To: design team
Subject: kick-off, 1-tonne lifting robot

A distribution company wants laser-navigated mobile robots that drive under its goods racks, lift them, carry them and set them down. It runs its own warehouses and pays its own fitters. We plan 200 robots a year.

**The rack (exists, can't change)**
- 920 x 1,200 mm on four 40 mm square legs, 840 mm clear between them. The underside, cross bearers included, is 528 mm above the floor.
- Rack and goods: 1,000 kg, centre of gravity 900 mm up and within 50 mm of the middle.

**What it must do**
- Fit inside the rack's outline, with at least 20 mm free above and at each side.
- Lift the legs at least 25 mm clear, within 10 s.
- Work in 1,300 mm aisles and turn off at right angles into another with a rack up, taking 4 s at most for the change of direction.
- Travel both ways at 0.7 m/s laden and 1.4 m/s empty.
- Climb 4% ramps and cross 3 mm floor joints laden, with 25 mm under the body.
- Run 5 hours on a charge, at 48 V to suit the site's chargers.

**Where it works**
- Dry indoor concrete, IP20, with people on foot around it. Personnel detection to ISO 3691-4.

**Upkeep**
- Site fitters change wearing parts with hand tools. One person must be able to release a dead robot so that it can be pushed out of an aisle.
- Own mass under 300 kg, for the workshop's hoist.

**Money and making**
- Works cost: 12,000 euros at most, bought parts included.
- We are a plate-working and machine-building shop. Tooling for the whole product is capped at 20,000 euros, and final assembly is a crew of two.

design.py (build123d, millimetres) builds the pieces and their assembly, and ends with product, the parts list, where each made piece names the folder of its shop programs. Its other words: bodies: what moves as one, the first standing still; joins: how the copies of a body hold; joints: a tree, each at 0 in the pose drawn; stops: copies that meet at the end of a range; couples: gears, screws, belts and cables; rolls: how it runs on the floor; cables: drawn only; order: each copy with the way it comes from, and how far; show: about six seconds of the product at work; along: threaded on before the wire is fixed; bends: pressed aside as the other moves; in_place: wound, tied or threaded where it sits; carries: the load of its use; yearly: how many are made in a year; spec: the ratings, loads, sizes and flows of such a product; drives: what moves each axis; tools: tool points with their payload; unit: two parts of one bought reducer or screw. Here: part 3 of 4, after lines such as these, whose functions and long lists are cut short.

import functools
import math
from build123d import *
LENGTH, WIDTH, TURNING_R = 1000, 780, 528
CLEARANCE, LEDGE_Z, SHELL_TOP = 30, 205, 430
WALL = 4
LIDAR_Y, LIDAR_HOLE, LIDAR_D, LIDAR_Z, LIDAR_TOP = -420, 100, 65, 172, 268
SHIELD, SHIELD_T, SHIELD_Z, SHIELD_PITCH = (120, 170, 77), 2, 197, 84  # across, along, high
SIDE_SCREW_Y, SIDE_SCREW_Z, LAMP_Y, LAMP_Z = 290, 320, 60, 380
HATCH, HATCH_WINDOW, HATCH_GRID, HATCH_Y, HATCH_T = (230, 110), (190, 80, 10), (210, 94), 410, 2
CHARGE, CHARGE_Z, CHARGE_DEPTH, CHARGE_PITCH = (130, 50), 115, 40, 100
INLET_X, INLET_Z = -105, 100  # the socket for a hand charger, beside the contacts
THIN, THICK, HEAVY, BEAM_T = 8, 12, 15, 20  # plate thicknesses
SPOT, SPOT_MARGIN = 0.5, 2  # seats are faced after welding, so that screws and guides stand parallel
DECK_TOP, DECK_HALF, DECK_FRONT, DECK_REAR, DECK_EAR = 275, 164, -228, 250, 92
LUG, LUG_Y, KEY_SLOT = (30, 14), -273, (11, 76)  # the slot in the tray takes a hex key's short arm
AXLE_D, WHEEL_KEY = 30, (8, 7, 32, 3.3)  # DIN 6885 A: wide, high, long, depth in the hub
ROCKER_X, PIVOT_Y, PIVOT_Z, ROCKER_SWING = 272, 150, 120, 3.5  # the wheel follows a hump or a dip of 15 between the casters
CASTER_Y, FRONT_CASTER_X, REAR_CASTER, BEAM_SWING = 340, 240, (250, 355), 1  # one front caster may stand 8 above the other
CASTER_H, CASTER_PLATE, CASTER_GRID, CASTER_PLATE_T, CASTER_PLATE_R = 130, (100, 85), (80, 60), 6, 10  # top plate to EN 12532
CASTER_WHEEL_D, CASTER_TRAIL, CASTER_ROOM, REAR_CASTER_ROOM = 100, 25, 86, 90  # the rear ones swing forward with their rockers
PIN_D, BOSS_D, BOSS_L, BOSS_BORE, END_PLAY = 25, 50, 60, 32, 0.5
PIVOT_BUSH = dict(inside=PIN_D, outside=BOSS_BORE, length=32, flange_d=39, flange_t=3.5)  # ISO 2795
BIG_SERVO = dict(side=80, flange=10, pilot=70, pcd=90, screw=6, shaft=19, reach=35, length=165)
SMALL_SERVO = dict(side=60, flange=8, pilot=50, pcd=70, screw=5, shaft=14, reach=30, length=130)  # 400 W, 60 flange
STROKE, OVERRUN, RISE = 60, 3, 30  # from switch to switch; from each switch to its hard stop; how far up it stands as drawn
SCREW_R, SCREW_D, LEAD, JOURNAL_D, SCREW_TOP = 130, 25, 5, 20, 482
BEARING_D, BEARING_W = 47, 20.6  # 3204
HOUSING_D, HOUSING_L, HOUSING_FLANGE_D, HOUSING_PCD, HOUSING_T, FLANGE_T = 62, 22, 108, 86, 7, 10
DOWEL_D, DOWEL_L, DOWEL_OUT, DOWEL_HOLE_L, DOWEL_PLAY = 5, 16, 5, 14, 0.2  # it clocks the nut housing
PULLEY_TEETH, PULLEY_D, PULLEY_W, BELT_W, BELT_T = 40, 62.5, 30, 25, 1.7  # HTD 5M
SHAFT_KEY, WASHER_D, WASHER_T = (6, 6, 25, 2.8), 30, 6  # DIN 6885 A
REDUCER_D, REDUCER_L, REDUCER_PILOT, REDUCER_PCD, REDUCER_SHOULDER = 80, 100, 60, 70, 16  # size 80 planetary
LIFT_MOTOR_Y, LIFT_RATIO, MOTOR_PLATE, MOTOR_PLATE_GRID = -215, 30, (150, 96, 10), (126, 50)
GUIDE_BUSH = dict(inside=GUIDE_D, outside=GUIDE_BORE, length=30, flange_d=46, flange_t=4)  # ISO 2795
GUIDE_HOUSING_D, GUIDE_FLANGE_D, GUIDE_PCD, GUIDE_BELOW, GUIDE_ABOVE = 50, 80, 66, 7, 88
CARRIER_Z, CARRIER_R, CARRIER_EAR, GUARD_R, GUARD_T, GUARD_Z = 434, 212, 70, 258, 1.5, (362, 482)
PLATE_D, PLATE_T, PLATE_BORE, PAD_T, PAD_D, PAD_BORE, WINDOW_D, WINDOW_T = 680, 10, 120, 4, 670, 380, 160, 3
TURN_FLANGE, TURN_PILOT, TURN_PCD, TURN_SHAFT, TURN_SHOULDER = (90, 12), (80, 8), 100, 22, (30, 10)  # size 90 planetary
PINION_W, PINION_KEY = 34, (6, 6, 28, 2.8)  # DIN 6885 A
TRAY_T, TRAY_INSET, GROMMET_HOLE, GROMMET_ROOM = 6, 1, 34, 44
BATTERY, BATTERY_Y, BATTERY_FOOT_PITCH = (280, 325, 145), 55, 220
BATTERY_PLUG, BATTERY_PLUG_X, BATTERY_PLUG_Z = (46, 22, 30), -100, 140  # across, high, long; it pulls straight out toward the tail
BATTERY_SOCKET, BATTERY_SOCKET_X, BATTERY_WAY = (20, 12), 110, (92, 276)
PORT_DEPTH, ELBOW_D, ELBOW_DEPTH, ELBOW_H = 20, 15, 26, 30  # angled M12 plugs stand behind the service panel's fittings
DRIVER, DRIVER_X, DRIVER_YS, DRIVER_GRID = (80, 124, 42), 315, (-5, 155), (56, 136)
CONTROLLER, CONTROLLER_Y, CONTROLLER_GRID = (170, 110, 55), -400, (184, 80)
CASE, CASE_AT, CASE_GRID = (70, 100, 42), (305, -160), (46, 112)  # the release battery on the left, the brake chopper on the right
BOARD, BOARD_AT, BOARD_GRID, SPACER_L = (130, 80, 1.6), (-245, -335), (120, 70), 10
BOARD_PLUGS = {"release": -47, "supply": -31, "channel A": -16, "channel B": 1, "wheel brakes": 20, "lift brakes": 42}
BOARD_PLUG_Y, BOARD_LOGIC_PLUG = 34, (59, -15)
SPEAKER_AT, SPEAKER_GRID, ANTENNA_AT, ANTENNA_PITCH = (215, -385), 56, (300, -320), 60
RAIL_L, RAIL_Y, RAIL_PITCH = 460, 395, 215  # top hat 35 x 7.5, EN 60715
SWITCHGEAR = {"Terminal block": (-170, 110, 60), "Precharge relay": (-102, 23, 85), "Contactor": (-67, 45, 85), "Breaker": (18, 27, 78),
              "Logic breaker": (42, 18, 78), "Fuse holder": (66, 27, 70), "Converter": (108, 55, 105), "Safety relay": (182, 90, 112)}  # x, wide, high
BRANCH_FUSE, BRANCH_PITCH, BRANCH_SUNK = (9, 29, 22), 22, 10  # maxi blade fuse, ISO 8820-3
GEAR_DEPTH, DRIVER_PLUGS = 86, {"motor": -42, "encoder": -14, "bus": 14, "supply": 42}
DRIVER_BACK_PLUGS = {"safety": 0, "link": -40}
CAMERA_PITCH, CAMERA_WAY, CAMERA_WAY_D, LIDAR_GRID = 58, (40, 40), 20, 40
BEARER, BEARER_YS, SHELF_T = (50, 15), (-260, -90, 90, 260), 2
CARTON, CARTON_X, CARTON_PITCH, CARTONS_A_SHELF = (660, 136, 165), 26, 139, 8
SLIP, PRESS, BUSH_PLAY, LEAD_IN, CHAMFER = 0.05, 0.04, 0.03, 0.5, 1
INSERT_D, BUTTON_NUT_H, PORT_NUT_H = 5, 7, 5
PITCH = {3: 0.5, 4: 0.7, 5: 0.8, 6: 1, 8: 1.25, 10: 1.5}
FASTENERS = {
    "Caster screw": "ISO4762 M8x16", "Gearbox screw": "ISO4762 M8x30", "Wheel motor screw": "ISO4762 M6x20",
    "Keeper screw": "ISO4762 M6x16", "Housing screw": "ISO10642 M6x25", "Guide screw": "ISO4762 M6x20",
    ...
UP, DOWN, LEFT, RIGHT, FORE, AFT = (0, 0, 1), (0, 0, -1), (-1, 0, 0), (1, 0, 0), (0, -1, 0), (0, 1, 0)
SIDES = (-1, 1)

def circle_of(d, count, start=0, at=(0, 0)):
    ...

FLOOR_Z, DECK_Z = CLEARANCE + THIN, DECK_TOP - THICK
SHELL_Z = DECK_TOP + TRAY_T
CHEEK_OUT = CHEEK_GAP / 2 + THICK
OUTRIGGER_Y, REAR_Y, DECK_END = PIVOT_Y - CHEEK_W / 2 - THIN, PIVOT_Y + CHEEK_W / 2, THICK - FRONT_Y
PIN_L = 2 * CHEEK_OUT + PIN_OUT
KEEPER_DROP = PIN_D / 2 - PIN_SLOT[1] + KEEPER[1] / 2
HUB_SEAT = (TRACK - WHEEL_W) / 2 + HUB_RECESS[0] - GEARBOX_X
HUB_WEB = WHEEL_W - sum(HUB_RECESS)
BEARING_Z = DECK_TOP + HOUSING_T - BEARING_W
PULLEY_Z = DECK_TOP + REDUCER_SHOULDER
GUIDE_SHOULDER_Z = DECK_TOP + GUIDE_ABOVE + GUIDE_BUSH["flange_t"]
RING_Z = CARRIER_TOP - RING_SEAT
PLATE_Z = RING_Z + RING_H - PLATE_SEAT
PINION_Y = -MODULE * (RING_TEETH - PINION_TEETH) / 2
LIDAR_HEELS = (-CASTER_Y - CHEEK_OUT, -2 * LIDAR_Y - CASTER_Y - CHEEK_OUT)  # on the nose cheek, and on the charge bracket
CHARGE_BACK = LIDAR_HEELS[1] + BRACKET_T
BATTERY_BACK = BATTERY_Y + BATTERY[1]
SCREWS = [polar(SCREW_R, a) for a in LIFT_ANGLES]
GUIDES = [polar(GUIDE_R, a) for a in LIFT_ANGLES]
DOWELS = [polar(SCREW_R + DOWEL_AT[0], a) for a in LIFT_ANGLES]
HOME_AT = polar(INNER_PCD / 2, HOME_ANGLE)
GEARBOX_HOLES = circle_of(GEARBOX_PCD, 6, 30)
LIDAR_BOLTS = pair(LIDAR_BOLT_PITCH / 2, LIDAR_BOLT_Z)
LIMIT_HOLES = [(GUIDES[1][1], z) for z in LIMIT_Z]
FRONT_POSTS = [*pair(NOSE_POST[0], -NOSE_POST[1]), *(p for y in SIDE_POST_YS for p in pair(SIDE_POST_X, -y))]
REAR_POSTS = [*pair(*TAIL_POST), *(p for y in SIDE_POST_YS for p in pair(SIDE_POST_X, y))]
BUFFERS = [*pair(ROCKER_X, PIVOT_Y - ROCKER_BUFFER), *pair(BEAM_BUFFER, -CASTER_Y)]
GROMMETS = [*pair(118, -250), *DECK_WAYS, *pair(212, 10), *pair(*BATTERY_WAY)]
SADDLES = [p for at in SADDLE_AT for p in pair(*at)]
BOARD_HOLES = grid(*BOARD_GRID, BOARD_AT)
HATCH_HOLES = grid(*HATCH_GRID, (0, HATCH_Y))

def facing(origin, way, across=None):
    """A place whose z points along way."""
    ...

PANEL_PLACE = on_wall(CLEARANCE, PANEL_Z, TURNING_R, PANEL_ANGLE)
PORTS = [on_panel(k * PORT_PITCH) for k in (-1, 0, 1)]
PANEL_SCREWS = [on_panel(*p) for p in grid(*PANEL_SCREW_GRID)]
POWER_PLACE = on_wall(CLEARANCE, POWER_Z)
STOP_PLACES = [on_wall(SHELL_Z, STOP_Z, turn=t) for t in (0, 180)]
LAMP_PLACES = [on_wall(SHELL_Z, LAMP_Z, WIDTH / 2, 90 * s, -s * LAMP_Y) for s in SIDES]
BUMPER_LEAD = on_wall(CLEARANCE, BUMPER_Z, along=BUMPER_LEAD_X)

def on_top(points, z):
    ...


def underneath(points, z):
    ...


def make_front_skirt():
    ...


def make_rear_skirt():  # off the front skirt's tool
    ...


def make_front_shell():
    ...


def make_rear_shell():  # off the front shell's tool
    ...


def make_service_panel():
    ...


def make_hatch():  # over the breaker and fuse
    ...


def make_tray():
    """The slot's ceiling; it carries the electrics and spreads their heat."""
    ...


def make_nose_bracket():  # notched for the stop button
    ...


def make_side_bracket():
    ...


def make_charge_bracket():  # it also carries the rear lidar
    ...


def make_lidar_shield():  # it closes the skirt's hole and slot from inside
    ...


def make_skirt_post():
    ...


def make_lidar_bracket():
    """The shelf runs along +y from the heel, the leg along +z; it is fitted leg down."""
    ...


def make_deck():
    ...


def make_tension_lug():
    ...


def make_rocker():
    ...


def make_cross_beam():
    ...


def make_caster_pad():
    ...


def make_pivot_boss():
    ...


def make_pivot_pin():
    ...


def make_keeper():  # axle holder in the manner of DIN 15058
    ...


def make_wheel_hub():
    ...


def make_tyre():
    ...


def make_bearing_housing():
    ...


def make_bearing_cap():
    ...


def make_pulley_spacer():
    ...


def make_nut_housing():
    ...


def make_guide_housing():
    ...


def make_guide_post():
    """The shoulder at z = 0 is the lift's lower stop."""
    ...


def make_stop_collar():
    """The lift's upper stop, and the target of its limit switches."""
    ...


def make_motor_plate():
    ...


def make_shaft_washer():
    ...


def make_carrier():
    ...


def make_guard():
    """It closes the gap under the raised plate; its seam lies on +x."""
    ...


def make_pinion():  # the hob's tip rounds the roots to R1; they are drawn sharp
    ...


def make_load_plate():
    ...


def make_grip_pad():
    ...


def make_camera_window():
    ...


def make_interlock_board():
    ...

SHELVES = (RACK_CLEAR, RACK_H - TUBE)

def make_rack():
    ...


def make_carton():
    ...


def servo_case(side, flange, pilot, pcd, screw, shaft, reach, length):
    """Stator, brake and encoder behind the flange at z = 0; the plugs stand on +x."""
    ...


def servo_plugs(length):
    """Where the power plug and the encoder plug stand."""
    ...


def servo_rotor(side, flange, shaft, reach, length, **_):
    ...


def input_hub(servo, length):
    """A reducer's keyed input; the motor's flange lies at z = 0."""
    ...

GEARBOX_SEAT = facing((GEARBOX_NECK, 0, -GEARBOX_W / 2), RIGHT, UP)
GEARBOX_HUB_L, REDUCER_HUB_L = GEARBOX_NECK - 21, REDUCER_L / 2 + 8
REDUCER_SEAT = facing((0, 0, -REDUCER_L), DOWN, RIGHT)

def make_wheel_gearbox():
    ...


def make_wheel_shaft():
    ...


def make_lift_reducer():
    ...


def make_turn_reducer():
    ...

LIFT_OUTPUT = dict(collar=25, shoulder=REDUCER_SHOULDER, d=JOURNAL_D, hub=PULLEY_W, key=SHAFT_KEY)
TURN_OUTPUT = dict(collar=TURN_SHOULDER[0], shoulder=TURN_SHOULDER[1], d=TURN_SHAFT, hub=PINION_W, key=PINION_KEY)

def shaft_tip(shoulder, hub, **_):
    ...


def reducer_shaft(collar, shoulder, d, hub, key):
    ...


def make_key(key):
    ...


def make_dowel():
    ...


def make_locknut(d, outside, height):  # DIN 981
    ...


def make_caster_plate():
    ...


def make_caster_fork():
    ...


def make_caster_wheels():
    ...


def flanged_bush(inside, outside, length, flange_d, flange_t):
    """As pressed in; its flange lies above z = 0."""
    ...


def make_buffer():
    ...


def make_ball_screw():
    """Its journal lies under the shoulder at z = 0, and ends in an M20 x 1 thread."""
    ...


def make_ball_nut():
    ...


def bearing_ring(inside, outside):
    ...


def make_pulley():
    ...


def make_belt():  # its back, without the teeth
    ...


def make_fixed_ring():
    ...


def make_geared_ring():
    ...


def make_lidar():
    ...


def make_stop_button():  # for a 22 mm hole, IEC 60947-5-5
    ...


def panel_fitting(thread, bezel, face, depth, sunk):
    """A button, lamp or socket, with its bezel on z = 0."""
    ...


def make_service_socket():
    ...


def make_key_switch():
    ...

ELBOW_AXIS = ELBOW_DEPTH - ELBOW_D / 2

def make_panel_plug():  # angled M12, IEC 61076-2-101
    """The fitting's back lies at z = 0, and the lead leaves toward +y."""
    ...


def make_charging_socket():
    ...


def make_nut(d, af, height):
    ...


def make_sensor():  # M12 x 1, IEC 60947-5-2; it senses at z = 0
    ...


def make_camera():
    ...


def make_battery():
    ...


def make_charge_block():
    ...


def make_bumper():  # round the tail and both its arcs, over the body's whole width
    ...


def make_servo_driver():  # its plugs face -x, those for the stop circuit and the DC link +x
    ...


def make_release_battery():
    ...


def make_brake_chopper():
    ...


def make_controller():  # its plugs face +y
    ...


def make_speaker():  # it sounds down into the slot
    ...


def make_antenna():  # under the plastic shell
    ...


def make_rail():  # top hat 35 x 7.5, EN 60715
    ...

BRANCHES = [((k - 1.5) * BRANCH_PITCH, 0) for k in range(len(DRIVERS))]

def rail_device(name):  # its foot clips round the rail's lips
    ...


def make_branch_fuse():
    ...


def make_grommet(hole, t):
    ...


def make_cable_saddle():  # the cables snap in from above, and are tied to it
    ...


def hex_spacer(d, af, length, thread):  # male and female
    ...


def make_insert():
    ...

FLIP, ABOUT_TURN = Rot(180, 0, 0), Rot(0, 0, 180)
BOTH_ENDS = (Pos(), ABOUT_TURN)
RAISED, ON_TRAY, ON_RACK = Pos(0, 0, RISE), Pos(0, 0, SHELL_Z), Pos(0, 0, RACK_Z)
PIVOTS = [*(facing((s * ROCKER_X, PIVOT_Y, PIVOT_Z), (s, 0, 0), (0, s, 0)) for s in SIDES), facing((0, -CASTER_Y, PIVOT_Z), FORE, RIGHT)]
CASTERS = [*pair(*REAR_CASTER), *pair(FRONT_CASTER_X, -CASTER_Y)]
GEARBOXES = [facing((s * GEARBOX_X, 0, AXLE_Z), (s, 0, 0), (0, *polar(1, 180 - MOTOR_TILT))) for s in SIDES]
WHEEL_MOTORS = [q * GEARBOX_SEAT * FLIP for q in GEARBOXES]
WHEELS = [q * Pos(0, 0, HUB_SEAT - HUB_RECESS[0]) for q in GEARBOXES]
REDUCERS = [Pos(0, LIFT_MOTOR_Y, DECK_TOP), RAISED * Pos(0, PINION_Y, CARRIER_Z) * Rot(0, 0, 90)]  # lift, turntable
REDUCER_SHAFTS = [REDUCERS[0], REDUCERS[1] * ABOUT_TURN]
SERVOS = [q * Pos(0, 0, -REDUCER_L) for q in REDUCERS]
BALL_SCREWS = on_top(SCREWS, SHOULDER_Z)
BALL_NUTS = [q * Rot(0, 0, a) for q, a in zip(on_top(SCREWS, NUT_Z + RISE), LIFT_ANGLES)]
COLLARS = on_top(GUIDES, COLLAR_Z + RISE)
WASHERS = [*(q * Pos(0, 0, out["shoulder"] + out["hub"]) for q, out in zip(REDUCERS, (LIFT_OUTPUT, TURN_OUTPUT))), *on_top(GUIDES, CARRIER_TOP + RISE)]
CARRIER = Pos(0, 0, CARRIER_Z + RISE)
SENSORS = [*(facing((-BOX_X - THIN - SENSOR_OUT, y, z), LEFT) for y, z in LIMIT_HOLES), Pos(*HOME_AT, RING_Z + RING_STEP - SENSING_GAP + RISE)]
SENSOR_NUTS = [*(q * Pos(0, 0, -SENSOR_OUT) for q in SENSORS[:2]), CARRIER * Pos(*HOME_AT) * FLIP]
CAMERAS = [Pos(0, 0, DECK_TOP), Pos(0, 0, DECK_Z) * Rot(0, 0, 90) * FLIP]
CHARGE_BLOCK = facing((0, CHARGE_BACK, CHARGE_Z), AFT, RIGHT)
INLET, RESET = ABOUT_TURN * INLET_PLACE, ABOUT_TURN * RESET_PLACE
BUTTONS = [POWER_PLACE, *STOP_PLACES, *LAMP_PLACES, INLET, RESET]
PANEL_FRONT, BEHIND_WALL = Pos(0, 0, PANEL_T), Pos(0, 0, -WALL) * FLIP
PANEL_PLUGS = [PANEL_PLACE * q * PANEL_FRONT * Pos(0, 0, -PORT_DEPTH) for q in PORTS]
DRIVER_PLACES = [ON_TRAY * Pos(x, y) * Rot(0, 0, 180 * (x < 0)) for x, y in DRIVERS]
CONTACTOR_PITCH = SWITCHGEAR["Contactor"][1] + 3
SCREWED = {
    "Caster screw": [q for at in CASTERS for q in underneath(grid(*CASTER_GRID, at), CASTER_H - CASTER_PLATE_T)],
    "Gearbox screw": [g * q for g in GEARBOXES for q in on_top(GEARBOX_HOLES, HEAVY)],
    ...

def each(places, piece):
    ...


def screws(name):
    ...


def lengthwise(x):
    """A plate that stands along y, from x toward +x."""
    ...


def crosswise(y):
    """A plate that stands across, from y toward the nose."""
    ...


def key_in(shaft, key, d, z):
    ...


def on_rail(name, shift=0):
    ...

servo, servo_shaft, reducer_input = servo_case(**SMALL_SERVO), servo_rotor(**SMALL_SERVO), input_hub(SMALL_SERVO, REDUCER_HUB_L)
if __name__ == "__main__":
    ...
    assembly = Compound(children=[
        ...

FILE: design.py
        Pos(0, 0, DECK_Z) * make_deck(),  # Deck-1
        Pos(0, 0, DECK_TOP) * crosswise(LUG_Y) * make_tension_lug(),  # Tension lug-1
        *each(on_top(BUFFERS, FLOOR_Z), make_buffer()),  # Buffer
        *each([lengthwise(s * ROCKER_X - HEAVY / 2) for s in SIDES], make_rocker()),  # Rocker
        crosswise(BEAM_T / 2 - CASTER_Y) * make_cross_beam(),  # Cross beam-1
        *each(on_top(CASTERS, CASTER_H), make_caster_pad()),  # Caster pad
        *each([q * Pos(0, 0, -BOSS_L / 2) for q in PIVOTS], make_pivot_boss()),  # Pivot boss
        *each([q * end * Pos(0, 0, BOSS_L / 2) for q in PIVOTS for end in (Pos(), FLIP)], flanged_bush(**PIVOT_BUSH)),  # Pivot bush
        *each([q * Pos(0, 0, -CHEEK_OUT) for q in PIVOTS], make_pivot_pin()),  # Pivot pin
        *each([q * Pos(0, -KEEPER_DROP, CHEEK_OUT) for q in PIVOTS], make_keeper()),  # Keeper
        *each(on_top(CASTERS, 0), make_caster_plate()),  # Caster plate
        *each(on_top(CASTERS, 0), make_caster_fork()),  # Caster fork
        *each([facing((x, y + CASTER_TRAIL, CASTER_WHEEL_D / 2), RIGHT) for x, y in CASTERS], make_caster_wheels()),  # Caster wheels
        *each(GEARBOXES, make_wheel_gearbox()),  # Wheel gearbox
        *each(GEARBOXES, make_wheel_shaft()),  # Wheel shaft
        *each(WHEEL_MOTORS, input_hub(BIG_SERVO, GEARBOX_HUB_L)),  # Wheel gearbox input
        *each(WHEEL_MOTORS, servo_case(**BIG_SERVO)),  # Wheel motor
        *each(WHEEL_MOTORS, servo_rotor(**BIG_SERVO)),  # Wheel rotor
        *each([key_in(q, WHEEL_KEY, AXLE_D, HUB_SEAT + HUB_WEB / 2 - 1) for q in GEARBOXES], make_key(WHEEL_KEY)),  # Wheel key
        *each(WHEELS, make_wheel_hub()),  # Wheel hub
        *each(WHEELS, make_tyre()),  # Tyre
        *each([q * Pos(0, 0, HUB_SEAT + HUB_WEB) for q in GEARBOXES], make_locknut(25, 38, 7)),  # Wheel locknut
        *each(on_top(SCREWS, DECK_TOP), make_bearing_housing()),  # Bearing housing
        *each(on_top(SCREWS, BEARING_Z), bearing_ring(33, BEARING_D)),  # Bearing outer ring
        *each(on_top(SCREWS, BEARING_Z), bearing_ring(JOURNAL_D, 33 - SLIP)),  # Bearing inner ring
        *each(on_top(SCREWS, DECK_TOP + HOUSING_T), make_bearing_cap()),  # Bearing cap
        *each(on_top(SCREWS, DECK_TOP + HOUSING_T), make_pulley_spacer()),  # Pulley spacer
        *each(on_top(SCREWS, BEARING_Z - 6), make_locknut(JOURNAL_D, 32, 6)),  # Screw locknut
        *each(BALL_SCREWS, make_ball_screw()),  # Ball screw
        *each(BALL_NUTS, make_ball_nut()),  # Ball nut
        *each([q * Pos(0, 0, FLANGE_T) for q in BALL_NUTS], make_nut_housing()),  # Nut housing
        *each(on_top(DOWELS, CARRIER_Z + SPOT + DOWEL_OUT - DOWEL_L + RISE), make_dowel()),  # Dowel
        *each(on_top([*SCREWS, (0, LIFT_MOTOR_Y)], PULLEY_Z), make_pulley()),  # Pulley
        *each([*(key_in(q, SHAFT_KEY, JOURNAL_D, -PULLEY_W / 2) for q in BALL_SCREWS),
               key_in(REDUCER_SHAFTS[0], SHAFT_KEY, JOURNAL_D, REDUCER_SHOULDER + PULLEY_W / 2 - 1)], make_key(SHAFT_KEY)),  # Shaft key
        Pos(0, 0, PULLEY_Z + (PULLEY_W - BELT_W) / 2) * make_belt(),  # Belt-1
        REDUCERS[0] * make_motor_plate(),  # Motor plate-1
        REDUCERS[0] * make_lift_reducer(),  # Lift reducer-1
        REDUCER_SHAFTS[0] * reducer_shaft(**LIFT_OUTPUT),  # Lift reducer shaft-1
        SERVOS[0] * reducer_input,  # Lift reducer input-1
        SERVOS[0] * servo,  # Lift motor-1
        SERVOS[0] * servo_shaft,  # Lift rotor-1
        *each(on_top(GUIDES, DECK_TOP), make_guide_housing()),  # Guide housing
        *each([q for at in GUIDES for q in on_top([at], DECK_TOP + GUIDE_ABOVE) + underneath([at], DECK_TOP - GUIDE_BELOW)], flanged_bush(**GUIDE_BUSH)),  # Guide bush
        *each(on_top(GUIDES, GUIDE_SHOULDER_Z + RISE), make_guide_post()),  # Guide post
        *each(COLLARS, make_stop_collar()),  # Stop collar
        *each(WASHERS, make_shaft_washer()),  # Shaft washer
        CARRIER * make_carrier(),  # Carrier-1
        CARRIER * make_guard(),  # Guard-1
        REDUCERS[1] * make_turn_reducer(),  # Turn reducer-1
        REDUCER_SHAFTS[1] * reducer_shaft(**TURN_OUTPUT),  # Turn reducer shaft-1
        SERVOS[1] * reducer_input,  # Turn reducer input-1
        SERVOS[1] * servo,  # Turn motor-1
        SERVOS[1] * servo_shaft,  # Turn rotor-1
        key_in(REDUCER_SHAFTS[1], PINION_KEY, TURN_SHAFT, TURN_SHOULDER[1] + PINION_W / 2 - 1) * make_key(PINION_KEY),  # Pinion key-1
        REDUCER_SHAFTS[1] * Pos(0, 0, TURN_SHOULDER[1]) * make_pinion(),  # Pinion-1
        RAISED * Pos(0, 0, RING_Z) * make_fixed_ring(),  # Slewing ring-1
        RAISED * Pos(0, 0, RING_Z) * Rot(0, 0, -90) * make_geared_ring(),  # Geared ring-1
        RAISED * Pos(0, 0, PLATE_Z) * make_load_plate(),  # Load plate-1
        RAISED * Pos(0, 0, PLATE_Z + PLATE_T) * make_grip_pad(),  # Grip pad-1
        RAISED * Pos(0, 0, PLATE_Z + PLATE_T) * make_camera_window(),  # Camera window-1
        *each(SENSORS, make_sensor()),  # Proximity switch
        *each(SENSOR_NUTS, make_nut(12, 17, 4)),  # Switch nut
        *each(CAMERAS, make_camera()),  # Code camera
        Pos(0, BATTERY_Y, FLOOR_Z) * make_battery(),  # Battery-1
        Pos(0, CHARGE_BACK, FLOOR_Z) * ABOUT_TURN * make_charge_bracket(),  # Charge bracket-1
        CHARGE_BLOCK * make_charge_block(),  # Charging contacts-1
        *each([Pos(0, heel, LIDAR_Z) * FLIP for heel in LIDAR_HEELS], make_lidar_bracket()),  # Lidar bracket
        *each([facing((x, CHARGE_BACK, z), AFT) for x, z in LIDAR_BOLTS], make_nut(6, 10, 5.2)),  # Lidar nut
        *each([end * Pos(0, LIDAR_Y, LIDAR_Z) for end in BOTH_ENDS], make_lidar()),  # Lidar
        *each([end * Pos(0, -DECK_END, SHIELD_Z) * ABOUT_TURN for end in BOTH_ENDS], make_lidar_shield()),  # Lidar shield
        *each(on_top(FRONT_POSTS + REAR_POSTS, FLOOR_Z), make_skirt_post()),  # Skirt post
        Pos() * make_front_skirt(),  # Front skirt-1
        ABOUT_TURN * make_rear_skirt(),  # Rear skirt-1
        ABOUT_TURN * make_bumper(),  # Bumper strip-1
        INLET * make_charging_socket(),  # Charging socket-1
        PANEL_PLACE * make_service_panel(),  # Service panel-1
        PANEL_PLACE * PORTS[0] * PANEL_FRONT * make_service_socket(),  # Service socket-1
        PANEL_PLACE * PORTS[1] * PANEL_FRONT * panel_fitting(16, 19, 12, PORT_DEPTH, -0.5),  # Brake release button-1
        PANEL_PLACE * PORTS[2] * PANEL_FRONT * make_key_switch(),  # Key switch-1
        *each([PANEL_PLACE * q * Pos(0, 0, -0.1) * BEHIND_WALL for q in PORTS], make_nut(16, 19, PORT_NUT_H)),  # Port nut
        *each(PANEL_PLUGS, make_panel_plug()),  # Panel plug
        *each([PANEL_PLACE * q * BEHIND_WALL for q in PANEL_SCREWS], make_nut(3, 5.5, 2.4)),  # Panel nut
        POWER_PLACE * panel_fitting(22, 30, 20, 28, -0.5),  # Power button-1
        *each(STOP_PLACES, make_stop_button()),  # Stop button
        RESET * panel_fitting(22, 29, 22, 28, 1),  # Reset button-1
        *each(LAMP_PLACES, panel_fitting(22, 29, 24, 28, 0.5)),  # Status lamp
        *each([q * BEHIND_WALL for q in BUTTONS], make_nut(22, 26, BUTTON_NUT_H)),  # Button nut

        Pos(0, 0, DECK_TOP) * make_tray(),  # Tray-1
        *each(on_top(GROMMETS, DECK_TOP), make_grommet(GROMMET_HOLE, TRAY_T)),  # Grommet
        Pos(*CAMERA_WAY, DECK_Z) * make_grommet(CAMERA_WAY_D, THICK),  # Deck grommet-1
        *each(on_top(SADDLES, SHELL_Z), make_cable_saddle()),  # Cable saddle
        *each([Rot(0, 0, t) * Pos(0, WALL - LENGTH / 2, SHELL_Z) for t in (0, 180)], make_nose_bracket()),  # Nose bracket
        *each([Rot(0, 0, t) * Pos(s * SIDE_SCREW_Y, WALL - WIDTH / 2, SHELL_Z) for t in (-90, 90) for s in SIDES], make_side_bracket()),  # Side bracket
        *each(DRIVER_PLACES, make_servo_driver()),  # Servo driver
        ON_TRAY * Pos(0, CONTROLLER_Y) * make_controller(),  # Controller-1
        *each(on_top(BOARD_HOLES, SHELL_Z), hex_spacer(3, 5.5, SPACER_L, 7)),  # Board spacer
        ON_TRAY * Pos(*BOARD_AT, SPACER_L) * make_interlock_board(),  # Interlock board-1
        ON_TRAY * Pos(-CASE_AT[0], CASE_AT[1]) * make_release_battery(),  # Release battery-1
        ON_TRAY * Pos(*CASE_AT) * make_brake_chopper(),  # Brake chopper-1
        ON_TRAY * Pos(*SPEAKER_AT) * make_speaker(),  # Speaker-1
        ON_TRAY * Pos(*ANTENNA_AT) * make_antenna(),  # Antenna-1
        ON_TRAY * Pos(0, RAIL_Y) * make_rail(),  # Rail-1
        on_rail("Terminal block") * rail_device("Terminal block"),  # Terminal block-1
        *each([on_rail("Terminal block") * q for q in on_top(BRANCHES, SWITCHGEAR["Terminal block"][2] - BRANCH_SUNK)], make_branch_fuse()),  # Branch fuse
        on_rail("Precharge relay") * rail_device("Precharge relay"),  # Precharge relay-1
        *each([on_rail("Contactor", k * CONTACTOR_PITCH) for k in (0, 1)], rail_device("Contactor")),  # Contactor
        on_rail("Breaker") * rail_device("Breaker"),  # Breaker-1
        on_rail("Logic breaker") * rail_device("Logic breaker"),  # Logic breaker-1
        on_rail("Fuse holder") * rail_device("Fuse holder"),  # Fuse holder-1
        on_rail("Converter") * rail_device("Converter"),  # Converter-1
        on_rail("Safety relay") * rail_device("Safety relay"),  # Safety relay-1
        Pos() * make_front_shell(),  # Front shell-1
        ABOUT_TURN * make_rear_shell(),  # Rear shell-1
        *each(on_top(HATCH_HOLES, SHELL_TOP), make_insert()),  # Hatch insert
        Pos(0, HATCH_Y, SHELL_TOP) * make_hatch(),  # Hatch-1
        ON_RACK * make_rack(),  # Rack-1
        *each([ON_RACK * Pos(CARTON_X, (k - (CARTONS_A_SHELF - 1) / 2) * CARTON_PITCH, z + BEARER[1] + SHELF_T)
               for z in SHELVES for k in range(CARTONS_A_SHELF)], make_carton()),  # Carton
        *screws("Caster screw"),  # Caster screw
        *screws("Gearbox screw"),  # Gearbox screw
        *screws("Wheel motor screw"),  # Wheel motor screw
        *screws("Keeper screw"),  # Keeper screw
        *screws("Housing screw"),  # Housing screw
        *screws("Guide screw"),  # Guide screw
        *screws("Ball nut screw"),  # Ball nut screw
        *screws("Carrier screw"),  # Carrier screw
        *screws("Guide post screw"),  # Guide post screw
        *screws("Collar screw"),  # Collar screw
        *screws("Servo screw"),  # Servo screw
        *screws("Lift reducer screw"),  # Lift reducer screw
        *screws("Turn reducer screw"),  # Turn reducer screw
        *screws("Shaft screw"),  # Shaft screw
        *screws("Motor plate screw"),  # Motor plate screw
        *screws("Tension screw"),  # Tension screw
        *screws("Ring screw"),  # Ring screw
        *screws("Load plate screw"),  # Load plate screw
        *screws("Guard screw"),  # Guard screw
        *screws("Tray screw"),  # Tray screw
        *screws("Post screw"),  # Post screw
        *screws("Skirt screw"),  # Skirt screw
        *screws("Shell screw"),  # Shell screw
        *screws("Foot screw"),  # Foot screw
        *screws("Unit screw"),  # Unit screw
        *screws("Rail screw"),  # Rail screw
        *screws("Board screw"),  # Board screw
        *screws("Lidar screw"),  # Lidar screw
        *screws("Lidar bracket screw"),  # Lidar bracket screw
        *screws("Battery screw"),  # Battery screw
        *screws("Charge screw"),  # Charge screw
        *screws("Bumper screw"),  # Bumper screw
        *screws("Panel screw"),  # Panel screw
        *screws("Hatch screw"),  # Hatch screw
        *screws("Camera screw"),  # Camera screw
        *screws("Shield screw"),  # Shield screw
        *screws("Lid screw"),  # Lid screw
    ])


def made(name, material, finish, **more):
    return {name: {"folder": name.lower().replace(" ", "_"), "material": material, "finish": finish, **more}}


def bought(name, what, finish, grams, **more):
    return {name: {"bought": what, "finish": finish, "grams": grams, **more}}


def inside(places, d, depth, pitch=None, male=False):
    """Threads that run along -z of each place."""
    return [{"male": male, "d": d, "pitch": pitch or PITCH[d], "from": list(q.position), "to": list((q * Pos(0, 0, -depth)).position)} for q in places]


def outside(z, d, length, pitch=None):
    return inside([Pos(0, 0, z)], d, length, pitch, True)


def seat_threads(seat, servo):
    return inside([seat * Pos(x, y) for x, y in circle_of(servo["pcd"], 4, 45)], servo["screw"], 13)


def way_of(place, sign=1):
    return [sign * round(v, 6) for v in Plane(place).z_dir]


def run(name, first, last=None):
    """Copies first to last, or 1 to first."""
    return [f"{name}-{k}" for k in (range(first, last + 1) if last else range(1, first + 1))]


def share(name, k, count):
    """The k-th set of count copies."""
    return run(name, (k - 1) * count + 1, k * count)


def nth(k, *names):
    return [f"{name}-{k}" for name in names]


def put(copies, way=None, travel=None):
    copies = [copies] if isinstance(copies, str) else copies
    return {"put": copies, "from": way, "travel": travel} if way else {"put": copies}


def drive(name, k=1, count=None):
    """Steps that drive the k-th set of these screws, one for each direction."""
    ways = {}
    for copy in share(name, k, count or len(SCREWED[name])):
        ways.setdefault(tuple(way_of(SCREWED[name][int(copy.rpartition("-")[2]) - 1])), []).append(copy)
    return [put(copies, way, int(FASTENERS[name].split("x")[1]) + 2) for way, copies in ways.items()]


def group(name, *steps):
    return {"group": name, "steps": list(steps)}


def across_of(place):
    return [round(v, 6) for v in Plane(place).x_dir]


def caster_steps(k):
    return [put(nth(k, "Caster plate", "Caster fork", "Caster wheels"), DOWN, 30), *drive("Caster screw", k, 4)]


def bush_steps(k):
    return [put(f"Pivot bush-{2 * k - 1}", way_of(PIVOTS[k - 1]), 35), put(f"Pivot bush-{2 * k}", way_of(PIVOTS[k - 1], -1), 35)]


def pin_steps(k):
    out = way_of(PIVOTS[k - 1])
    return [put(f"Pivot pin-{k}", out, PIN_L), {"put": [f"Keeper-{k}"], "path": [[0, 0, -8], [20 * v for v in out]]}, *drive("Keeper screw", k, 2)]


def rocker_steps(k, side):
    out, inward = way_of(GEARBOXES[k - 1]), way_of(GEARBOXES[k - 1], -1)
    return [group(f"wheel {k}", put(f"Wheel hub-{k}"), {"put": [f"Tyre-{k}"], "in_place": "poured"}),
            group(f"wheel drive {k}", put(nth(k, "Wheel gearbox", "Wheel shaft", "Wheel gearbox input")),
                  put(nth(k, "Wheel motor", "Wheel rotor"), way_of(WHEEL_MOTORS[k - 1], -1), 45), *drive("Wheel motor screw", k, 4),
                  put(f"Wheel key-{k}", across_of(GEARBOXES[k - 1]), 10)),
            group(f"rocker {k}", put(f"Rocker-{k}"), put(f"Pivot boss-{k}", out, 50), put(f"Caster pad-{k}", DOWN, 20), *bush_steps(k), *caster_steps(k),
                  put(f"@wheel drive {k}", inward, 90), *drive("Gearbox screw", k, 6), put(f"@wheel {k}", out, 70), put(f"Wheel locknut-{k}", out, 20)),
            {"put": [f"@rocker {k}"], "path": [[0, 0, 76], [side * 260, 0, 0]]}, *pin_steps(k)]


def screw_steps(k):
    return [group(f"bearing {k}", put(f"Bearing housing-{k}"), put(nth(k, "Bearing outer ring", "Bearing inner ring"), UP, 25), put(f"Bearing cap-{k}", UP, 10)),
            group(f"screw {k}", put(nth(k, "Ball screw", "Ball nut")), put(f"Nut housing-{k}", UP, 90), *drive("Ball nut screw", k, 6), put(f"Dowel-{k}", UP, 15),
                  put(f"Shaft key-{k}", RIGHT, 10), put(f"Pulley-{k}", DOWN, 70), put(f"Pulley spacer-{k}", DOWN, 45),
                  put(f"@bearing {k}", DOWN, 45), put(f"Screw locknut-{k}", DOWN, 15)),
            put(f"@screw {k}", UP, 40), *drive("Housing screw", k, 4)]


def guide_steps(k):
    return [group(f"guide {k}", put(f"Guide housing-{k}"), put(f"Guide bush-{2 * k - 1}", UP, 35), put(f"Guide bush-{2 * k}", DOWN, 35),
                  put(f"Guide post-{k}", UP, 140), put(f"Stop collar-{k}", DOWN, 10), *drive("Collar screw", k, 1)),
            put(f"@guide {k}", UP, 70), *drive("Guide screw", k, 4)]


def servo_steps(k, name, key):
    return group(f"{name} gearmotor", put(nth(1, f"{name} reducer", f"{name} reducer shaft", f"{name} reducer input")),
                 put(nth(1, f"{name} motor", f"{name} rotor"), DOWN, 40), *drive("Servo screw", k, 4),
                 put(key, across_of(REDUCER_SHAFTS[k - 1]), 10))


def scanner_steps(k):
    return group(f"scanner {k}", put(f"Lidar bracket-{k}"), put(f"Lidar-{k}", UP, 20), *drive("Lidar screw", k, 4))


def fitting_steps(copy, nut, place, travel=45):
    return [put(copy, way_of(place), travel), put(nut, way_of(place, -1), travel)]


def hinge(name, on, at, axis, **more):
    return {"name": name, "type": "hinge", "on": on, "moves": name, "at": list(at), "axis": list(axis), **more}


def cable(d, colour, *corners):
    """Straight runs with bends of over three diameters. A corner that isn't on the frame names its body."""
    points, on = [Vector(*c[:3]) for c in corners], [c[3] if len(c) > 3 else "frame" for c in corners]
    ways = [(b - a).normalized() for a, b in zip(points, points[1:])]
    through = [(on[0], points[0], ways[0])]
    for body, corner, before, after in zip(on[1:], points[1:], ways, ways[1:]):
        back = max(3.2 * d * math.tan(math.radians(before.get_angle(after) / 2)), d)
        through += [(body, corner - before * back, before), (body, corner + after * back, after)]
    through.append((on[-1], points[-1], ways[-1]))
    return {"d": d, "finish": f"{colour} rubber", "through": [[b, [round(v, 2) for v in p], [round(v, 4) for v in w]] for b, p, w in through]}


def driver_plug(k, name, up=0, lead=27):
    """The last two corners of a cable into driver k."""
    return [tuple((DRIVER_PLACES[k - 1] * Pos(-DRIVER[0] / 2 - 8 - out, DRIVER_PLUGS[name], 18 + up)).position) for out in (lead, 0)]


def driver_back(k, name, up=0, lead=17):
    """The last two corners into the outer side of driver k."""
    return [tuple((DRIVER_PLACES[k - 1] * Pos(DRIVER[0] / 2 + 4 + out, DRIVER_BACK_PLUGS[name], 18 + up)).position) for out in (lead, 0)]


def controller_plug(x, z, lead=20):
    return [(x, CONTROLLER_Y + CONTROLLER[1] / 2 + 8 + out, z) for out in (lead, 0)]


def terminal(side, x, z, lead=25):
    """The last two corners into the front (-1) or the back (1) of the switchgear."""
    return [(x, RAIL_Y + side * (GEAR_DEPTH / 2 + out), z) for out in (lead, 0)]


def link(d, colour, side, x0, x1, z, lead=25):
    return cable(d, colour, *terminal(side, x0, z, lead)[::-1], *terminal(side, x1, z, lead))


def board_plug(name, lead=22, aside=0):
    x, y = BOARD_AT[0] + BOARD_PLUGS[name] + aside, BOARD_AT[1] + BOARD_PLUG_Y
    return [(x, y + out, SHELL_Z + SPACER_L + BOARD[2] + 4) for out in (lead, 0)]


def out_of(place, depth, lead, aside=0):
    """The first two corners from the back of a panel fitting."""
    return [tuple((place * Pos(aside, 0, -depth - out)).position) for out in (0, lead)]


def lidar_plug(side, end, lead):
    """The first two corners from the lidar at the nose (-1) or the tail (1)."""
    return [(side * (40 + out), -end * LIDAR_Y, LIDAR_Z + 12) for out in (0, lead)]


def motor_plug(place, servo, k, lead, body="frame", along=0):
    return [(*(place * Pos(servo["side"] / 2 + 14 + out, 0, servo_plugs(servo["length"])[k] + along)).position, body) for out in (0, lead)]


def panel_lead(k, z, aside=0):
    """The first two corners, up from an angled plug."""
    x, y, top = (PANEL_PLUGS[k] * Pos(aside, ELBOW_H, -ELBOW_AXIS)).position
    return [(x, y, top), (x, y, z)]


def battery_lead(x, depth, lead, z):
    """The first three corners, out of the battery's back and up to the height at which cables pass over it."""
    return [(x, BATTERY_BACK + depth, BATTERY_PLUG_Z), (x, BATTERY_BACK + depth + lead, BATTERY_PLUG_Z), (x, BATTERY_BACK + depth + lead, z)]


def relay_lane(k):
    """From the left, across behind the lift, and into the safety relay."""
    return [(-113 - 12 * k, 282 + 7 * k, 339), *terminal(-1, 192 - 7 * k, 339, RAIL_Y - GEAR_DEPTH / 2 - 282 - 7 * k)]


def wheel_cables(k, s, body):
    """Phases and brake, the encoder's lead to the driver, and its lead to the safety relay."""
    power, encoder, safety = (motor_plug(WHEEL_MOTORS[k - 1], BIG_SERVO, j, lead, body, along) for j, lead, along in ((0, 28, 0), (1, 18, -5), (1, 18, 5)))
    onward = ([*rise(4, 9, 3, 203, 309), (-160, 70, 339), *relay_lane(3)] if s < 0 else
              [*rise(5, 6, 6, 203, 338), (186, 100, 326), *terminal(-1, 186, 326)[1:]])
    return [cable(8, "orange", *power, (*power[1][:2], 168, body), (s * 254, -110, 195), (s * 252, -50, 225), (s * 215, 10 - 5 * s, 225), (s * 212, 10 - 7 * s, 299), *driver_plug(k, "motor", lead=23)),
            cable(5, "green", *encoder, (*encoder[1][:2], 168, body), (s * 231, -175, 190), (s * 231, -50, 212), (s * 206, 10 + 4 * s, 212), (s * 206, 10 + 4 * s, 299), *driver_plug(k, "encoder", lead=18)),
            cable(5, "yellow", *safety, (*safety[1][:2], 166, body), (s * 241, -165, 188), (s * 241, -40, 203), *onward)]


def rise(way, dx, dy, z0, z1):
    """Two corners, straight up through one of the grommets."""
    return [(GROMMETS[way][0] + dx, GROMMETS[way][1] + dy, z) for z in (z0, z1)]


def side_lane(side, k):
    """Aft through the saddles at the tray's edge, the k-th cable from the inside."""
    return [(side * (356 + 7 * k), y, 332) for y in (-190, 215)]


def left_to_rail(k, x):
    """Over the release battery, aft on the left, and across in front of the switchgear."""
    return [(-310, -226 - 9 * k, 332), *side_lane(-1, k), (-250, 300 + 7 * k, 356), *terminal(-1, x, 356, RAIL_Y - GEAR_DEPTH / 2 - 300 - 7 * k)]


TURN_PLUG_Y, TURN_PLUG_ZS = PINION_Y + SMALL_SERVO["side"] / 2 + 8, [SERVOS[1].position.Z + z for z in servo_plugs(SMALL_SERVO["length"])]

# Electrics
# 48 V rail: battery, 80 A and 170 A peak > plug > 100 A fuse > 80 A breaker > contactors 2 and 1 in series, 125 A > four 25 A branch fuses > drivers.
#   All four motors take 60 A at rated torque and 164 A at the peak, which lasts 2 s at most. A shift's mean is 330 W, so 1,920 Wh last 5.8 h.
#   Contactor 2 closes first; the precharge relay then fills the drivers through 22 ohm, and contactor 1 bridges it.
#   The brake chopper holds the drivers' common DC link under 58 V when the battery is full or cut off.
# 24 V rail: 80 A breaker > 6 A breaker > converter, 6 A > safety relay (with lidars and contactor coils), 1.3 A,
#   and interlock board (5 A fuse) > controller, drivers' logic, brakes and the release battery's charger, 3.9 A.
# On and off: the power button closes the BMS's on switch; when it is out, the BMS waits for the controller to shut down, and plug and rails are dead.
# Charging: tail contacts, 54.6 V and 40 A, or the hand charger's socket beside them, 16 A > each to a charging input of the battery.
#   A charger's voltage at either input wakes the BMS, which then closes its charging switch by itself, so a flat pack charges with the robot dead.
#   In service the controller reads the BMS over CAN, and has it open that switch before driving off.
# Left and right wheel motors (19 A, 57 A peak): drivers 1 and 2. Turn and lift motors (11 A, 25 A peak): drivers 3 and 4.
#   Each has an orange cable for its phases and its brake (24 V, 0.4 A), and a green one for its encoder.
#   Drivers 3 and 4 switch their brakes' feed from the board. The brake outputs of drivers 1 and 2 each pull in a relay on the board, in series with
#   the safety contacts: a fault, a disable or a blown branch fuse on either side closes both wheel brakes, and the other driver is disabled with it.
#   The wheel brakes hold 1.3 kN, twice the pull of a 5% slope; stronger ones would skid the tyres, or lift the nose in reverse.
# Stop circuit, category 3, PL d: two stop buttons, bumper strip and both lidars > safety relay, on two channels each, with test pulses.
#   A trip first has the drivers ramp down under power (SS1), so the brakes only hold. At standstill, or at once if the speed leaves the ramp,
#   the relay takes away both safe-torque-off inputs of each driver, and channels A and B of the board, whose force-guided relays feed the brakes in series.
#   Stop buttons and bumper also open both contactors, each by a lead of its own; a lidar's trip leaves them closed.
#   The relay holds a trip by stop button or bumper until the reset button, on a lead of its own, is pressed and let go; a lidar's clears 2 s after its field is free.
#   The mirror contacts of contactors and board relays are read back before each start.
#   The safety encoders of both wheel motors and the turn motor, and the three safety switches, have leads of their own to the relay.
#   Unless the lower lift switch alone is on, it takes the robot as laden and trips above 0.8 m/s. Unless the turn encoder and the home switch
#   both show the rack lengthwise and still, it takes the rack's whole sweep as its width.
#   By these it selects the lidars' fields: as wide as the load and as long as the stop in either direction, and a ring while body or rack turns.
#   Between a rack's legs the fields are narrowed, at 0.3 m/s at most; at the charger, 0.1.
# Pushing a dead robot: release battery > key, turned to push > latching release button > board > wheel brakes, for 1.5 h.
#   The safety relay sees that line, and keeps the torque off while it is live.
# Controller: CAN to drivers and battery; Ethernet to lidars, cameras and service socket; inputs for power button and key;
#   the safety relay's state, with that of the three switches; outputs for lamps and speaker; coaxial lead to the antenna. Sensors and lamps get 24 V in the same cable.
# The leads to the covers end in the fittings' plugs, and are pulled as a cover slides off; their spare length for that is left out
CABLES = [
    # 48 V, single cores of 16 mm2, and of 10 mm2 for charging
    cable(8, "red", *battery_lead(BATTERY_PLUG_X + 11, BATTERY_PLUG[2], 28, 192), *rise(6, 6, 0, 192, 318), *terminal(-1, 66, 318, 36)),
    cable(8, "black", *battery_lead(BATTERY_PLUG_X - 11, BATTERY_PLUG[2], 28, 192), *rise(6, -6, 0, 192, 312), *terminal(-1, -135, 312, 50)),
    link(8, "red", 1, 66, 14, 318, 27), link(8, "red", -1, 14, -38, 318, 27), link(8, "red", 1, -19, -72, 318, 27), link(8, "red", -1, -67, -120, 300, 27),
    *(cable(7, colour, (x, CHARGE_BACK, CHARGE_Z), (x, BATTERY_BACK + 12, CHARGE_Z)) for x, colour in ((-8, "black"), (8, "red"))),
    # From the hand charger's socket, two cores of 2.5 mm2
    cable(7, "black", out_of(INLET, 28, 0)[0], (INLET_X, BATTERY_BACK + BATTERY_SOCKET[1], INLET_Z)),
    # 48 V to the precharge relay and the converter, 1.5 mm2
    *(link(3, "red", side, -82, -104, 310, 12) for side in SIDES),
    link(3, "red", -1, 24, 44, 330, 12), link(3, "red", 1, 42, 95, 327, 12), link(3, "black", 1, -135, 88, 294, 12),
    # 48 V to the drivers and the chopper, two cores of 4 mm2
    cable(8, "black", *terminal(-1, -205, 320)[1:], (-205, 5, 320), *driver_plug(1, "supply")),
    cable(8, "black", *terminal(-1, -220, 320)[1:], (-220, 165, 320), *driver_plug(3, "supply")),
    cable(8, "black", *terminal(-1, -185, 290, 40)[::-1], (205, 312, 290), (205, 250, 290), (205, 170, 320), (205, 90, 320), *driver_plug(2, "supply")),
    cable(8, "black", *terminal(-1, -165, 299, 40)[::-1], (222, 312, 299), *driver_plug(4, "supply", lead=45)),
    cable(6, "black", *driver_back(2, "link", lead=20)[::-1], (379, -125, 299), (CASE_AT[0] + CASE[0] / 2, -125, 299)),
    # Motors and encoders
    *wheel_cables(1, -1, "left rocker"), *wheel_cables(2, 1, "right rocker"),
    cable(7, "orange", *motor_plug(SERVOS[0], SMALL_SERVO, 0, 70), (114, 20, 116), (118, 20, 215), *rise(3, 0, -5, 215, 299), *driver_plug(4, "motor")),
    cable(5, "green", *motor_plug(SERVOS[0], SMALL_SERVO, 1, 86), (130, 36, 58), (130, 36, 204), *rise(3, 0, 6, 204, 299), *driver_plug(4, "encoder")),
    cable(7, "orange", (-11, TURN_PLUG_Y, TURN_PLUG_ZS[0], "lift"), (-37, TURN_PLUG_Y, TURN_PLUG_ZS[0], "lift"), (-37, TURN_PLUG_Y, 150, "lift"),
          (-114, -30, 110), (-114, 20, 215), *rise(2, 2, 5, 215, 299), (-190, 150, 299), *driver_plug(3, "motor")),
    cable(5, "green", (-4, TURN_PLUG_Y, TURN_PLUG_ZS[1] - 11, "lift"), (-4, TURN_PLUG_Y, 130, "lift"), (-130, -40, 85), (-130, 34, 204),
          *rise(2, -3, -5, 204, 299), *driver_plug(3, "encoder")),
    cable(5, "yellow", (4, TURN_PLUG_Y, TURN_PLUG_ZS[1] - 11, "lift"), (4, TURN_PLUG_Y, 118, "lift"), (-98, -40, 75), (-98, 20, 226), *rise(2, 9, 3, 226, 339), *relay_lane(0)),
    # 24 V: board, safety relay and controller; brakes and logic of the drivers
    cable(5, "grey", *board_plug("supply")[::-1], *left_to_rail(3, 112)), link(3, "grey", -1, 124, 144, 340, 12),
    cable(5, "grey", (BOARD_AT[0] + BOARD_LOGIC_PLUG[0], BOARD_AT[1] + BOARD_LOGIC_PLUG[1], 297), (-150, BOARD_AT[1] + BOARD_LOGIC_PLUG[1], 297), (-120, -307, 294), *controller_plug(-62, 294)),
    cable(4, "grey", *board_plug("wheel brakes", aside=-3)[::-1], (-252, -200, 306), (-252, -75, 312), *driver_plug(1, "bus", 7, 20)),
    cable(4, "grey", *board_plug("wheel brakes", aside=3)[::-1], (-170, -274, 352), (170, -274, 352), (250, -190, 325), (246, -30, 325), *driver_plug(2, "bus", 7, 20)),
    cable(4, "grey", *board_plug("lift brakes", aside=-3)[::-1], (-244, -200, 332), (-244, 95, 332), *driver_plug(3, "bus", 7, 20)),
    cable(4, "grey", *board_plug("lift brakes", aside=3)[::-1], (-150, -280, 346), (176, -280, 346), (257, -190, 334), (252, 125, 334), *driver_plug(4, "bus", 7, 20)),
    # The brake release
    cable(4, "grey", *board_plug("release", aside=-4)[::-1], (-305, -240, 297), (-CASE_AT[0], CASE_AT[1] - CASE[1] / 2, 297)),
    cable(4, "grey", *panel_lead(1, 192, -2.5), (150, -366, 192), (-116, -366, 192), (-116, -285, 192), *rise(0, -8, -4, 215, 298),
          (-180, -254, 288), (-289, -254, 288), *board_plug("release", aside=3)),
    cable(3, "grey", *panel_lead(1, 170, 2.5), *panel_lead(2, 170, -2.5)[::-1]),
    # The stop circuit's inputs
    cable(4, "yellow", *out_of(STOP_PLACES[0], 40, 20), (140, -400, 352), (300, -250, 332), *side_lane(1, 2), (255, 322, 346), *terminal(-1, 212, 346, 16)),
    cable(4, "yellow", *out_of(STOP_PLACES[1], 40, 16), (60, 452, 372), *terminal(1, 146, 352, 24)),
    cable(4, "yellow", *out_of(RESET, 28, 14), *terminal(1, 200, 356, 18)),
    cable(4, "yellow", *out_of(ABOUT_TURN * BUMPER_LEAD, 0, 20), (108, 468, 66), (92, 440, 190), *rise(7, 0, 8, 190, 312), *terminal(-1, 152, 312, 20)),
    cable(5, "yellow", *lidar_plug(-1, -1, 30), (-70, -285, 186), (-122, -256, 204), *rise(0, -8, 6, 215, 322), (-180, -226, 324), *left_to_rail(0, 170)),
    cable(5, "yellow", *lidar_plug(1, 1, 36), (76, 385, 190), *rise(7, -8, -2, 190, 324), *terminal(-1, 152, 324, 24)),
    *(cable(4, "black", *out_of(SENSORS[k], 48, 24 + 8 * k), (-106 + 8 * k, -85, 232 + 8 * k), (-106 + 8 * k, 40, 236 + 8 * k), *rise(2, 3.5 + 4.5 * k, 5 * k - 9, 236 + 8 * k, 339),
            (12 * k - 137, 100, 339), *relay_lane(2 - k)) for k in (0, 1)),
    cable(4, "black", *((*p, "lift") for p in out_of(SENSORS[2], 48, 55)), (150, -178, 335), (163, -110, 326), *terminal(-1, 170, 326, 200)),
    # Its outputs, each with its feedback: board, contactors, precharge, drivers and controller
    cable(4, "yellow", *board_plug("channel A")[::-1], *left_to_rail(2, 146)), cable(4, "yellow", *board_plug("channel B")[::-1], *left_to_rail(1, 158)),
    *(link(4, "yellow", 1, 144 + 8 * k, x, 338, 14 + 6 * k) for k, x in enumerate((-19, -67, -102))),
    cable(5, "yellow", *terminal(-1, 164, 346, 31)[::-1], (-250, 321, 346), (-376, 215, 322), *driver_back(3, "safety", 6)),
    cable(5, "yellow", *terminal(-1, 220, 320, 18)[::-1], (376, 215, 320), *driver_back(4, "safety", 6)),
    *(cable(5, "yellow", *driver_back(k + 2, "safety", -6)[::-1], *driver_back(k, "safety", -6)) for k in (1, 2)),
    cable(4, "grey", *terminal(-1, 200, 338, 24)[::-1], *side_lane(1, 1)[::-1], (290, -245, 326), (150, -300, 309), (80, -300, 310), *controller_plug(42, 311, 16)),
    # CAN, from driver to driver, and to the battery
    cable(4, "violet", *controller_plug(-46, 316)[::-1], (-242, -215, 316), (-232, -75, 304), *driver_plug(1, "bus", -6, 38)),
    cable(4, "violet", *controller_plug(46, 294, 26)[::-1], (160, -290, 300), (240, -190, 312), (238, -20, 322), *driver_plug(2, "bus", -6, 22)),
    *(cable(4, "violet", *driver_plug(k, "bus", 0, 14)[::-1], (s * 255, 60, 318), (s * 255, 100, 318), *driver_plug(k + 2, "bus", -6, 14)) for k, s in ((1, -1), (2, 1))),
    cable(4, "violet", *battery_lead(BATTERY_SOCKET_X - 4, BATTERY_SOCKET[1], 20, 190), *rise(7, 8, -2, 190, 332), (255, 288, 332), *side_lane(1, 0)[::-1], (285, -238, 332), (150, -292, 316), (100, -283, 296), *controller_plug(28, 292, 44)),
    # Sensors and fittings
    cable(6, "blue", *lidar_plug(1, -1, 44), (84, -285, 186), *rise(1, -6, -5, 218, 304), *controller_plug(62, 304, 32)),
    cable(5, "blue", *lidar_plug(-1, 1, 30), (-70, 385, 190), (-70, 270, 190), (-94, 225, 222), (-94, 165, 222), (-84, 100, 205), (-84, -200, 205), *rise(0, 0, 0, 225, 342),
          (-56, -268, 342), *controller_plug(-29, 300, 30)),
    cable(5, "blue", *panel_lead(0, 182), (104, -375, 182), (104, -285, 190), *rise(1, 3, -7, 215, 316), *controller_plug(62, 316, 24)),
    cable(4, "grey", *panel_lead(2, 184, 2.5), (240, -359, 184), (118, -359, 184), (118, -285, 186), *rise(1, 8, 0, 215, 326), (90, -284, 326), *controller_plug(46, 320, 28)),
    cable(4, "grey", *out_of(POWER_PLACE, 28, 22, -3), (-76, -430, 140), (-90, -390, 184), (-90, -285, 186), *rise(0, 0, -9, 215, 304), *controller_plug(-62, 304, 26)),
    cable(4, "grey", *out_of(POWER_PLACE, 28, 22, 3), (60, -430, 130), (68, -385, 176), (68, -345, 184), (68, -285, 186), (100, -150, 205), (100, 120, 205), (108, 165, 222), (114, 215, 222),
          (118, 270, 190), *battery_lead(BATTERY_SOCKET_X + 4, BATTERY_SOCKET[1], 20, 190)[::-1]),
    cable(4, "blue", (0, 21, DECK_TOP + 18), (0, 42, DECK_TOP + 18), (*CAMERA_WAY, DECK_TOP + 18), (*CAMERA_WAY, 238), (72, -150, 238), *rise(1, -6, 5, 238, 332), (60, -288, 332), *controller_plug(12, 314, 22)),
    cable(4, "blue", (21, 0, DECK_Z - 16), (62, 0, DECK_Z - 16), (84, -150, 228), *rise(1, 3, 7, 228, 338), (66, -294, 338), *controller_plug(24, 314, 18)),
    *(cable(4, "grey", *out_of(q, 28, 25), (s * 300, -225, 356), (s * 130, -318, 345), *controller_plug(s * 54, 320, 14)) for s, q in zip(SIDES, LAMP_PLACES)),
    cable(3, "black", (SPEAKER_AT[0] - 20, SPEAKER_AT[1], SHELL_Z + 24), (CONTROLLER[0] / 2, SPEAKER_AT[1], SHELL_Z + 24)),
    cable(3, "black", (ANTENNA_AT[0] - 23, ANTENNA_AT[1], SHELL_Z + 12), (160, ANTENNA_AT[1], SHELL_Z + 12), (130, -358, SHELL_Z + 24), (CONTROLLER[0] / 2, -358, SHELL_Z + 24))]


STEEL, FRAME_PAINT, ZINC, ALLOY, BLACK = "structural steel S355", "black paint", "zinc steel", "aluminium", "black plastic"
SKIRT_GREY, SHELL_GREY, RACK_PAINT = "#55595d plastic", "#c9cacb plastic", "#dcdcde paint"
GEARBOX = "right-angle helical-bevel gearbox 20:1, 150 N m, taper roller output for 6 kN, lip seal"
WHEEL_SERVO = "servo motor 48 V 750 W, 2.4 N m, 3000 rpm, 24 V power-off brake of 3.2 N m, sin/cos safety encoder, PL d, with outlets for driver and speed monitor"
LIFT_SERVO = "servo motor 48 V 400 W, 1.27 N m, 3000 rpm, 24 V power-off brake, multi-turn encoder"
TURN_SERVO = "servo motor 48 V 400 W, 1.27 N m, 3000 rpm, 24 V power-off brake, multi-turn safety encoder, PL d, with outlets for driver and speed monitor"
CASTER = "twin-wheel swivel castor 100 mm, polyurethane, 500 kg, top plate 100 x 85"
BALL_SCREW = "ball screw SFU2505 with wipers, end machined"
SCREW_BEARING = "double-row angular contact ball bearing 3204-2RS"
SLEWING_RING = "sealed four-point slewing bearing 420 x 40, internal gear module 3, 102 teeth"
PORT_THREADS = outside(0, 16, 15, 1) + outside(5 - PORT_DEPTH, 12, 5, 1)
CASTER_ON = ["left rocker", "right rocker", "cross beam", "cross beam"]
HANDS = ((1, "left"), (2, "right"))
CARTONS = run("Carton", len(SHELVES) * CARTONS_A_SHELF)
POSTS = run("Skirt post", len(FRONT_POSTS + REAR_POSTS))
RAIL_GEAR = ["Terminal block-1", "Precharge relay-1", "Contactor-1", "Contactor-2", "Breaker-1", "Logic breaker-1", "Fuse holder-1", "Converter-1", "Safety relay-1"]


def reducer_pieces(name, what, motor, grams, output, bolts=()):
    return {**bought(f"{name} reducer", what, ALLOY, grams, threads=inside(on_top(bolts, 0), 6, 13) + seat_threads(REDUCER_SEAT, SMALL_SERVO)),
            **bought(f"{name} reducer shaft", what, "steel", 350, threads=inside([Pos(0, 0, shaft_tip(**output))], 8, 19)),
            **bought(f"{name} reducer input", what, "steel", 100),
            **bought(f"{name} motor", motor, "black paint", 1350), **bought(f"{name} rotor", motor, "steel", 350)}


product = {
    "name": "1.0 t laser-navigated lifting mobile robot",
    "yearly": 200,
    "pieces": {
        **{k: v for name in ("Base plate", "Front bulkhead", "Rear bulkhead", "Outrigger", "Cheek", "Nose cheek", "Nose rib", "Deck",
                             "Beam stop", "Tension lug", "Rocker", "Cross beam", "Caster pad", "Pivot boss", "Load plate")
           for k, v in made(name, STEEL, FRAME_PAINT).items()},
        **made("Side wall", STEEL, FRAME_PAINT, threads=inside(on_top(LIMIT_HOLES, THIN), 12, THIN, 1)),
        **made("Carrier", STEEL, FRAME_PAINT, threads=inside(on_top([HOME_AT], HEAVY), 12, HEAVY, 1)),
        **made("Pivot pin", "alloy steel 42CrMo4", "steel"), **made("Keeper", STEEL, ZINC),
        **made("Wheel hub", "cast iron", "blackened steel"), **made("Tyre", "rubber", "#27496d rubber"),
        **made("Bearing housing", "steel C45", "blackened steel"), **made("Bearing cap", STEEL, ZINC),
        **made("Pulley spacer", "steel C45", "blackened steel"), **made("Nut housing", "aluminium 6061-T6", ALLOY),
        **made("Motor plate", STEEL, ZINC), **made("Shaft washer", STEEL, ZINC),
        **made("Guide housing", "aluminium 6061-T6", ALLOY), **made("Guide post", "steel C45", "chrome"),
        **made("Stop collar", "steel C45", "blackened steel"), **made("Guard", "steel DC01", FRAME_PAINT),
        **made("Pinion", "case-hardening steel 16MnCr5", "steel"),
        **made("Grip pad", "rubber NBR", "black rubber"), **made("Camera window", "acrylic", "clear"),
        **made("Floor pane", "acrylic", "clear"), **made("Motor lid", "mild steel S235", ZINC),
        **made("Front skirt", "ABS", SKIRT_GREY), **made("Rear skirt", "ABS", SKIRT_GREY),
        **made("Front shell", "ABS", SHELL_GREY), **made("Rear shell", "ABS", SHELL_GREY), **made("Lidar shield", "aluminium 5052-H32", "black paint"),
        **made("Service panel", "aluminium 5052-H32", ALLOY), **made("Hatch", "aluminium 5052-H32", "#c9cacb paint"),
        **made("Tray", "aluminium 5052-H32", "#3a3d40 paint"), **made("Skirt post", "aluminium 6061-T6", ALLOY),
        **made("Nose bracket", "mild steel S235", ZINC), **made("Side bracket", "mild steel S235", ZINC),
        **made("Charge bracket", "mild steel S235", ZINC), **made("Lidar bracket", "aluminium 6063-T6", "black paint"),
        **made("Interlock board", "FR4", "green plastic"),
        **bought("Rack", "two-deck transport rack 920 x 1200, welded steel tube", RACK_PAINT, 100000, prop=True),
        **bought("Carton", "carton of goods 660 x 136 x 165", "#e6d5a5 paint", 10000, material="card", prop=True),
        **bought("Buffer", "rubber buffer 25 x 40 with M8 stud", "black rubber", 35, material="rubber", threads=outside(0, 8, THIN)),
        **bought("Pivot bush", "oil-filled sintered bronze flanged bush ISO 2795 25 x 32 x 32", "bronze", 75, material="sintered bronze"),
        **bought("Guide bush", "oil-filled sintered bronze flanged bush ISO 2795 30 x 38 x 30", "bronze", 100, material="sintered bronze"),
        **bought("Caster plate", CASTER, ZINC, 750), **bought("Caster fork", CASTER, ZINC, 700), **bought("Caster wheels", CASTER, "#8a2b24 plastic", 850),
        **bought("Wheel gearbox", GEARBOX, ALLOY, 4200, threads=inside(on_top(GEARBOX_HOLES, 0), 8, 18) + seat_threads(GEARBOX_SEAT, BIG_SERVO)),
        **bought("Wheel shaft", GEARBOX, "steel", 1700, threads=outside(HUB_SEAT + HUB_WEB + 11, 25, 12, 1.5)),
        **bought("Wheel gearbox input", GEARBOX, "steel", 200),
        **bought("Wheel motor", WHEEL_SERVO, "black paint", 2500), **bought("Wheel rotor", WHEEL_SERVO, "steel", 800),
        **bought("Wheel key", "parallel key DIN 6885 A 8x7x32", "steel", 13, material="steel C45"),
        **bought("Shaft key", "parallel key DIN 6885 A 6x6x25", "steel", 7, material="steel C45"),
        **bought("Pinion key", "parallel key DIN 6885 A 6x6x28", "steel", 8, material="steel C45"),
        **bought("Wheel locknut", "locknut KM5 M25x1.5, self-locking", "steel", 30, threads=inside([Pos(0, 0, 7)], 25, 7, 1.5)),
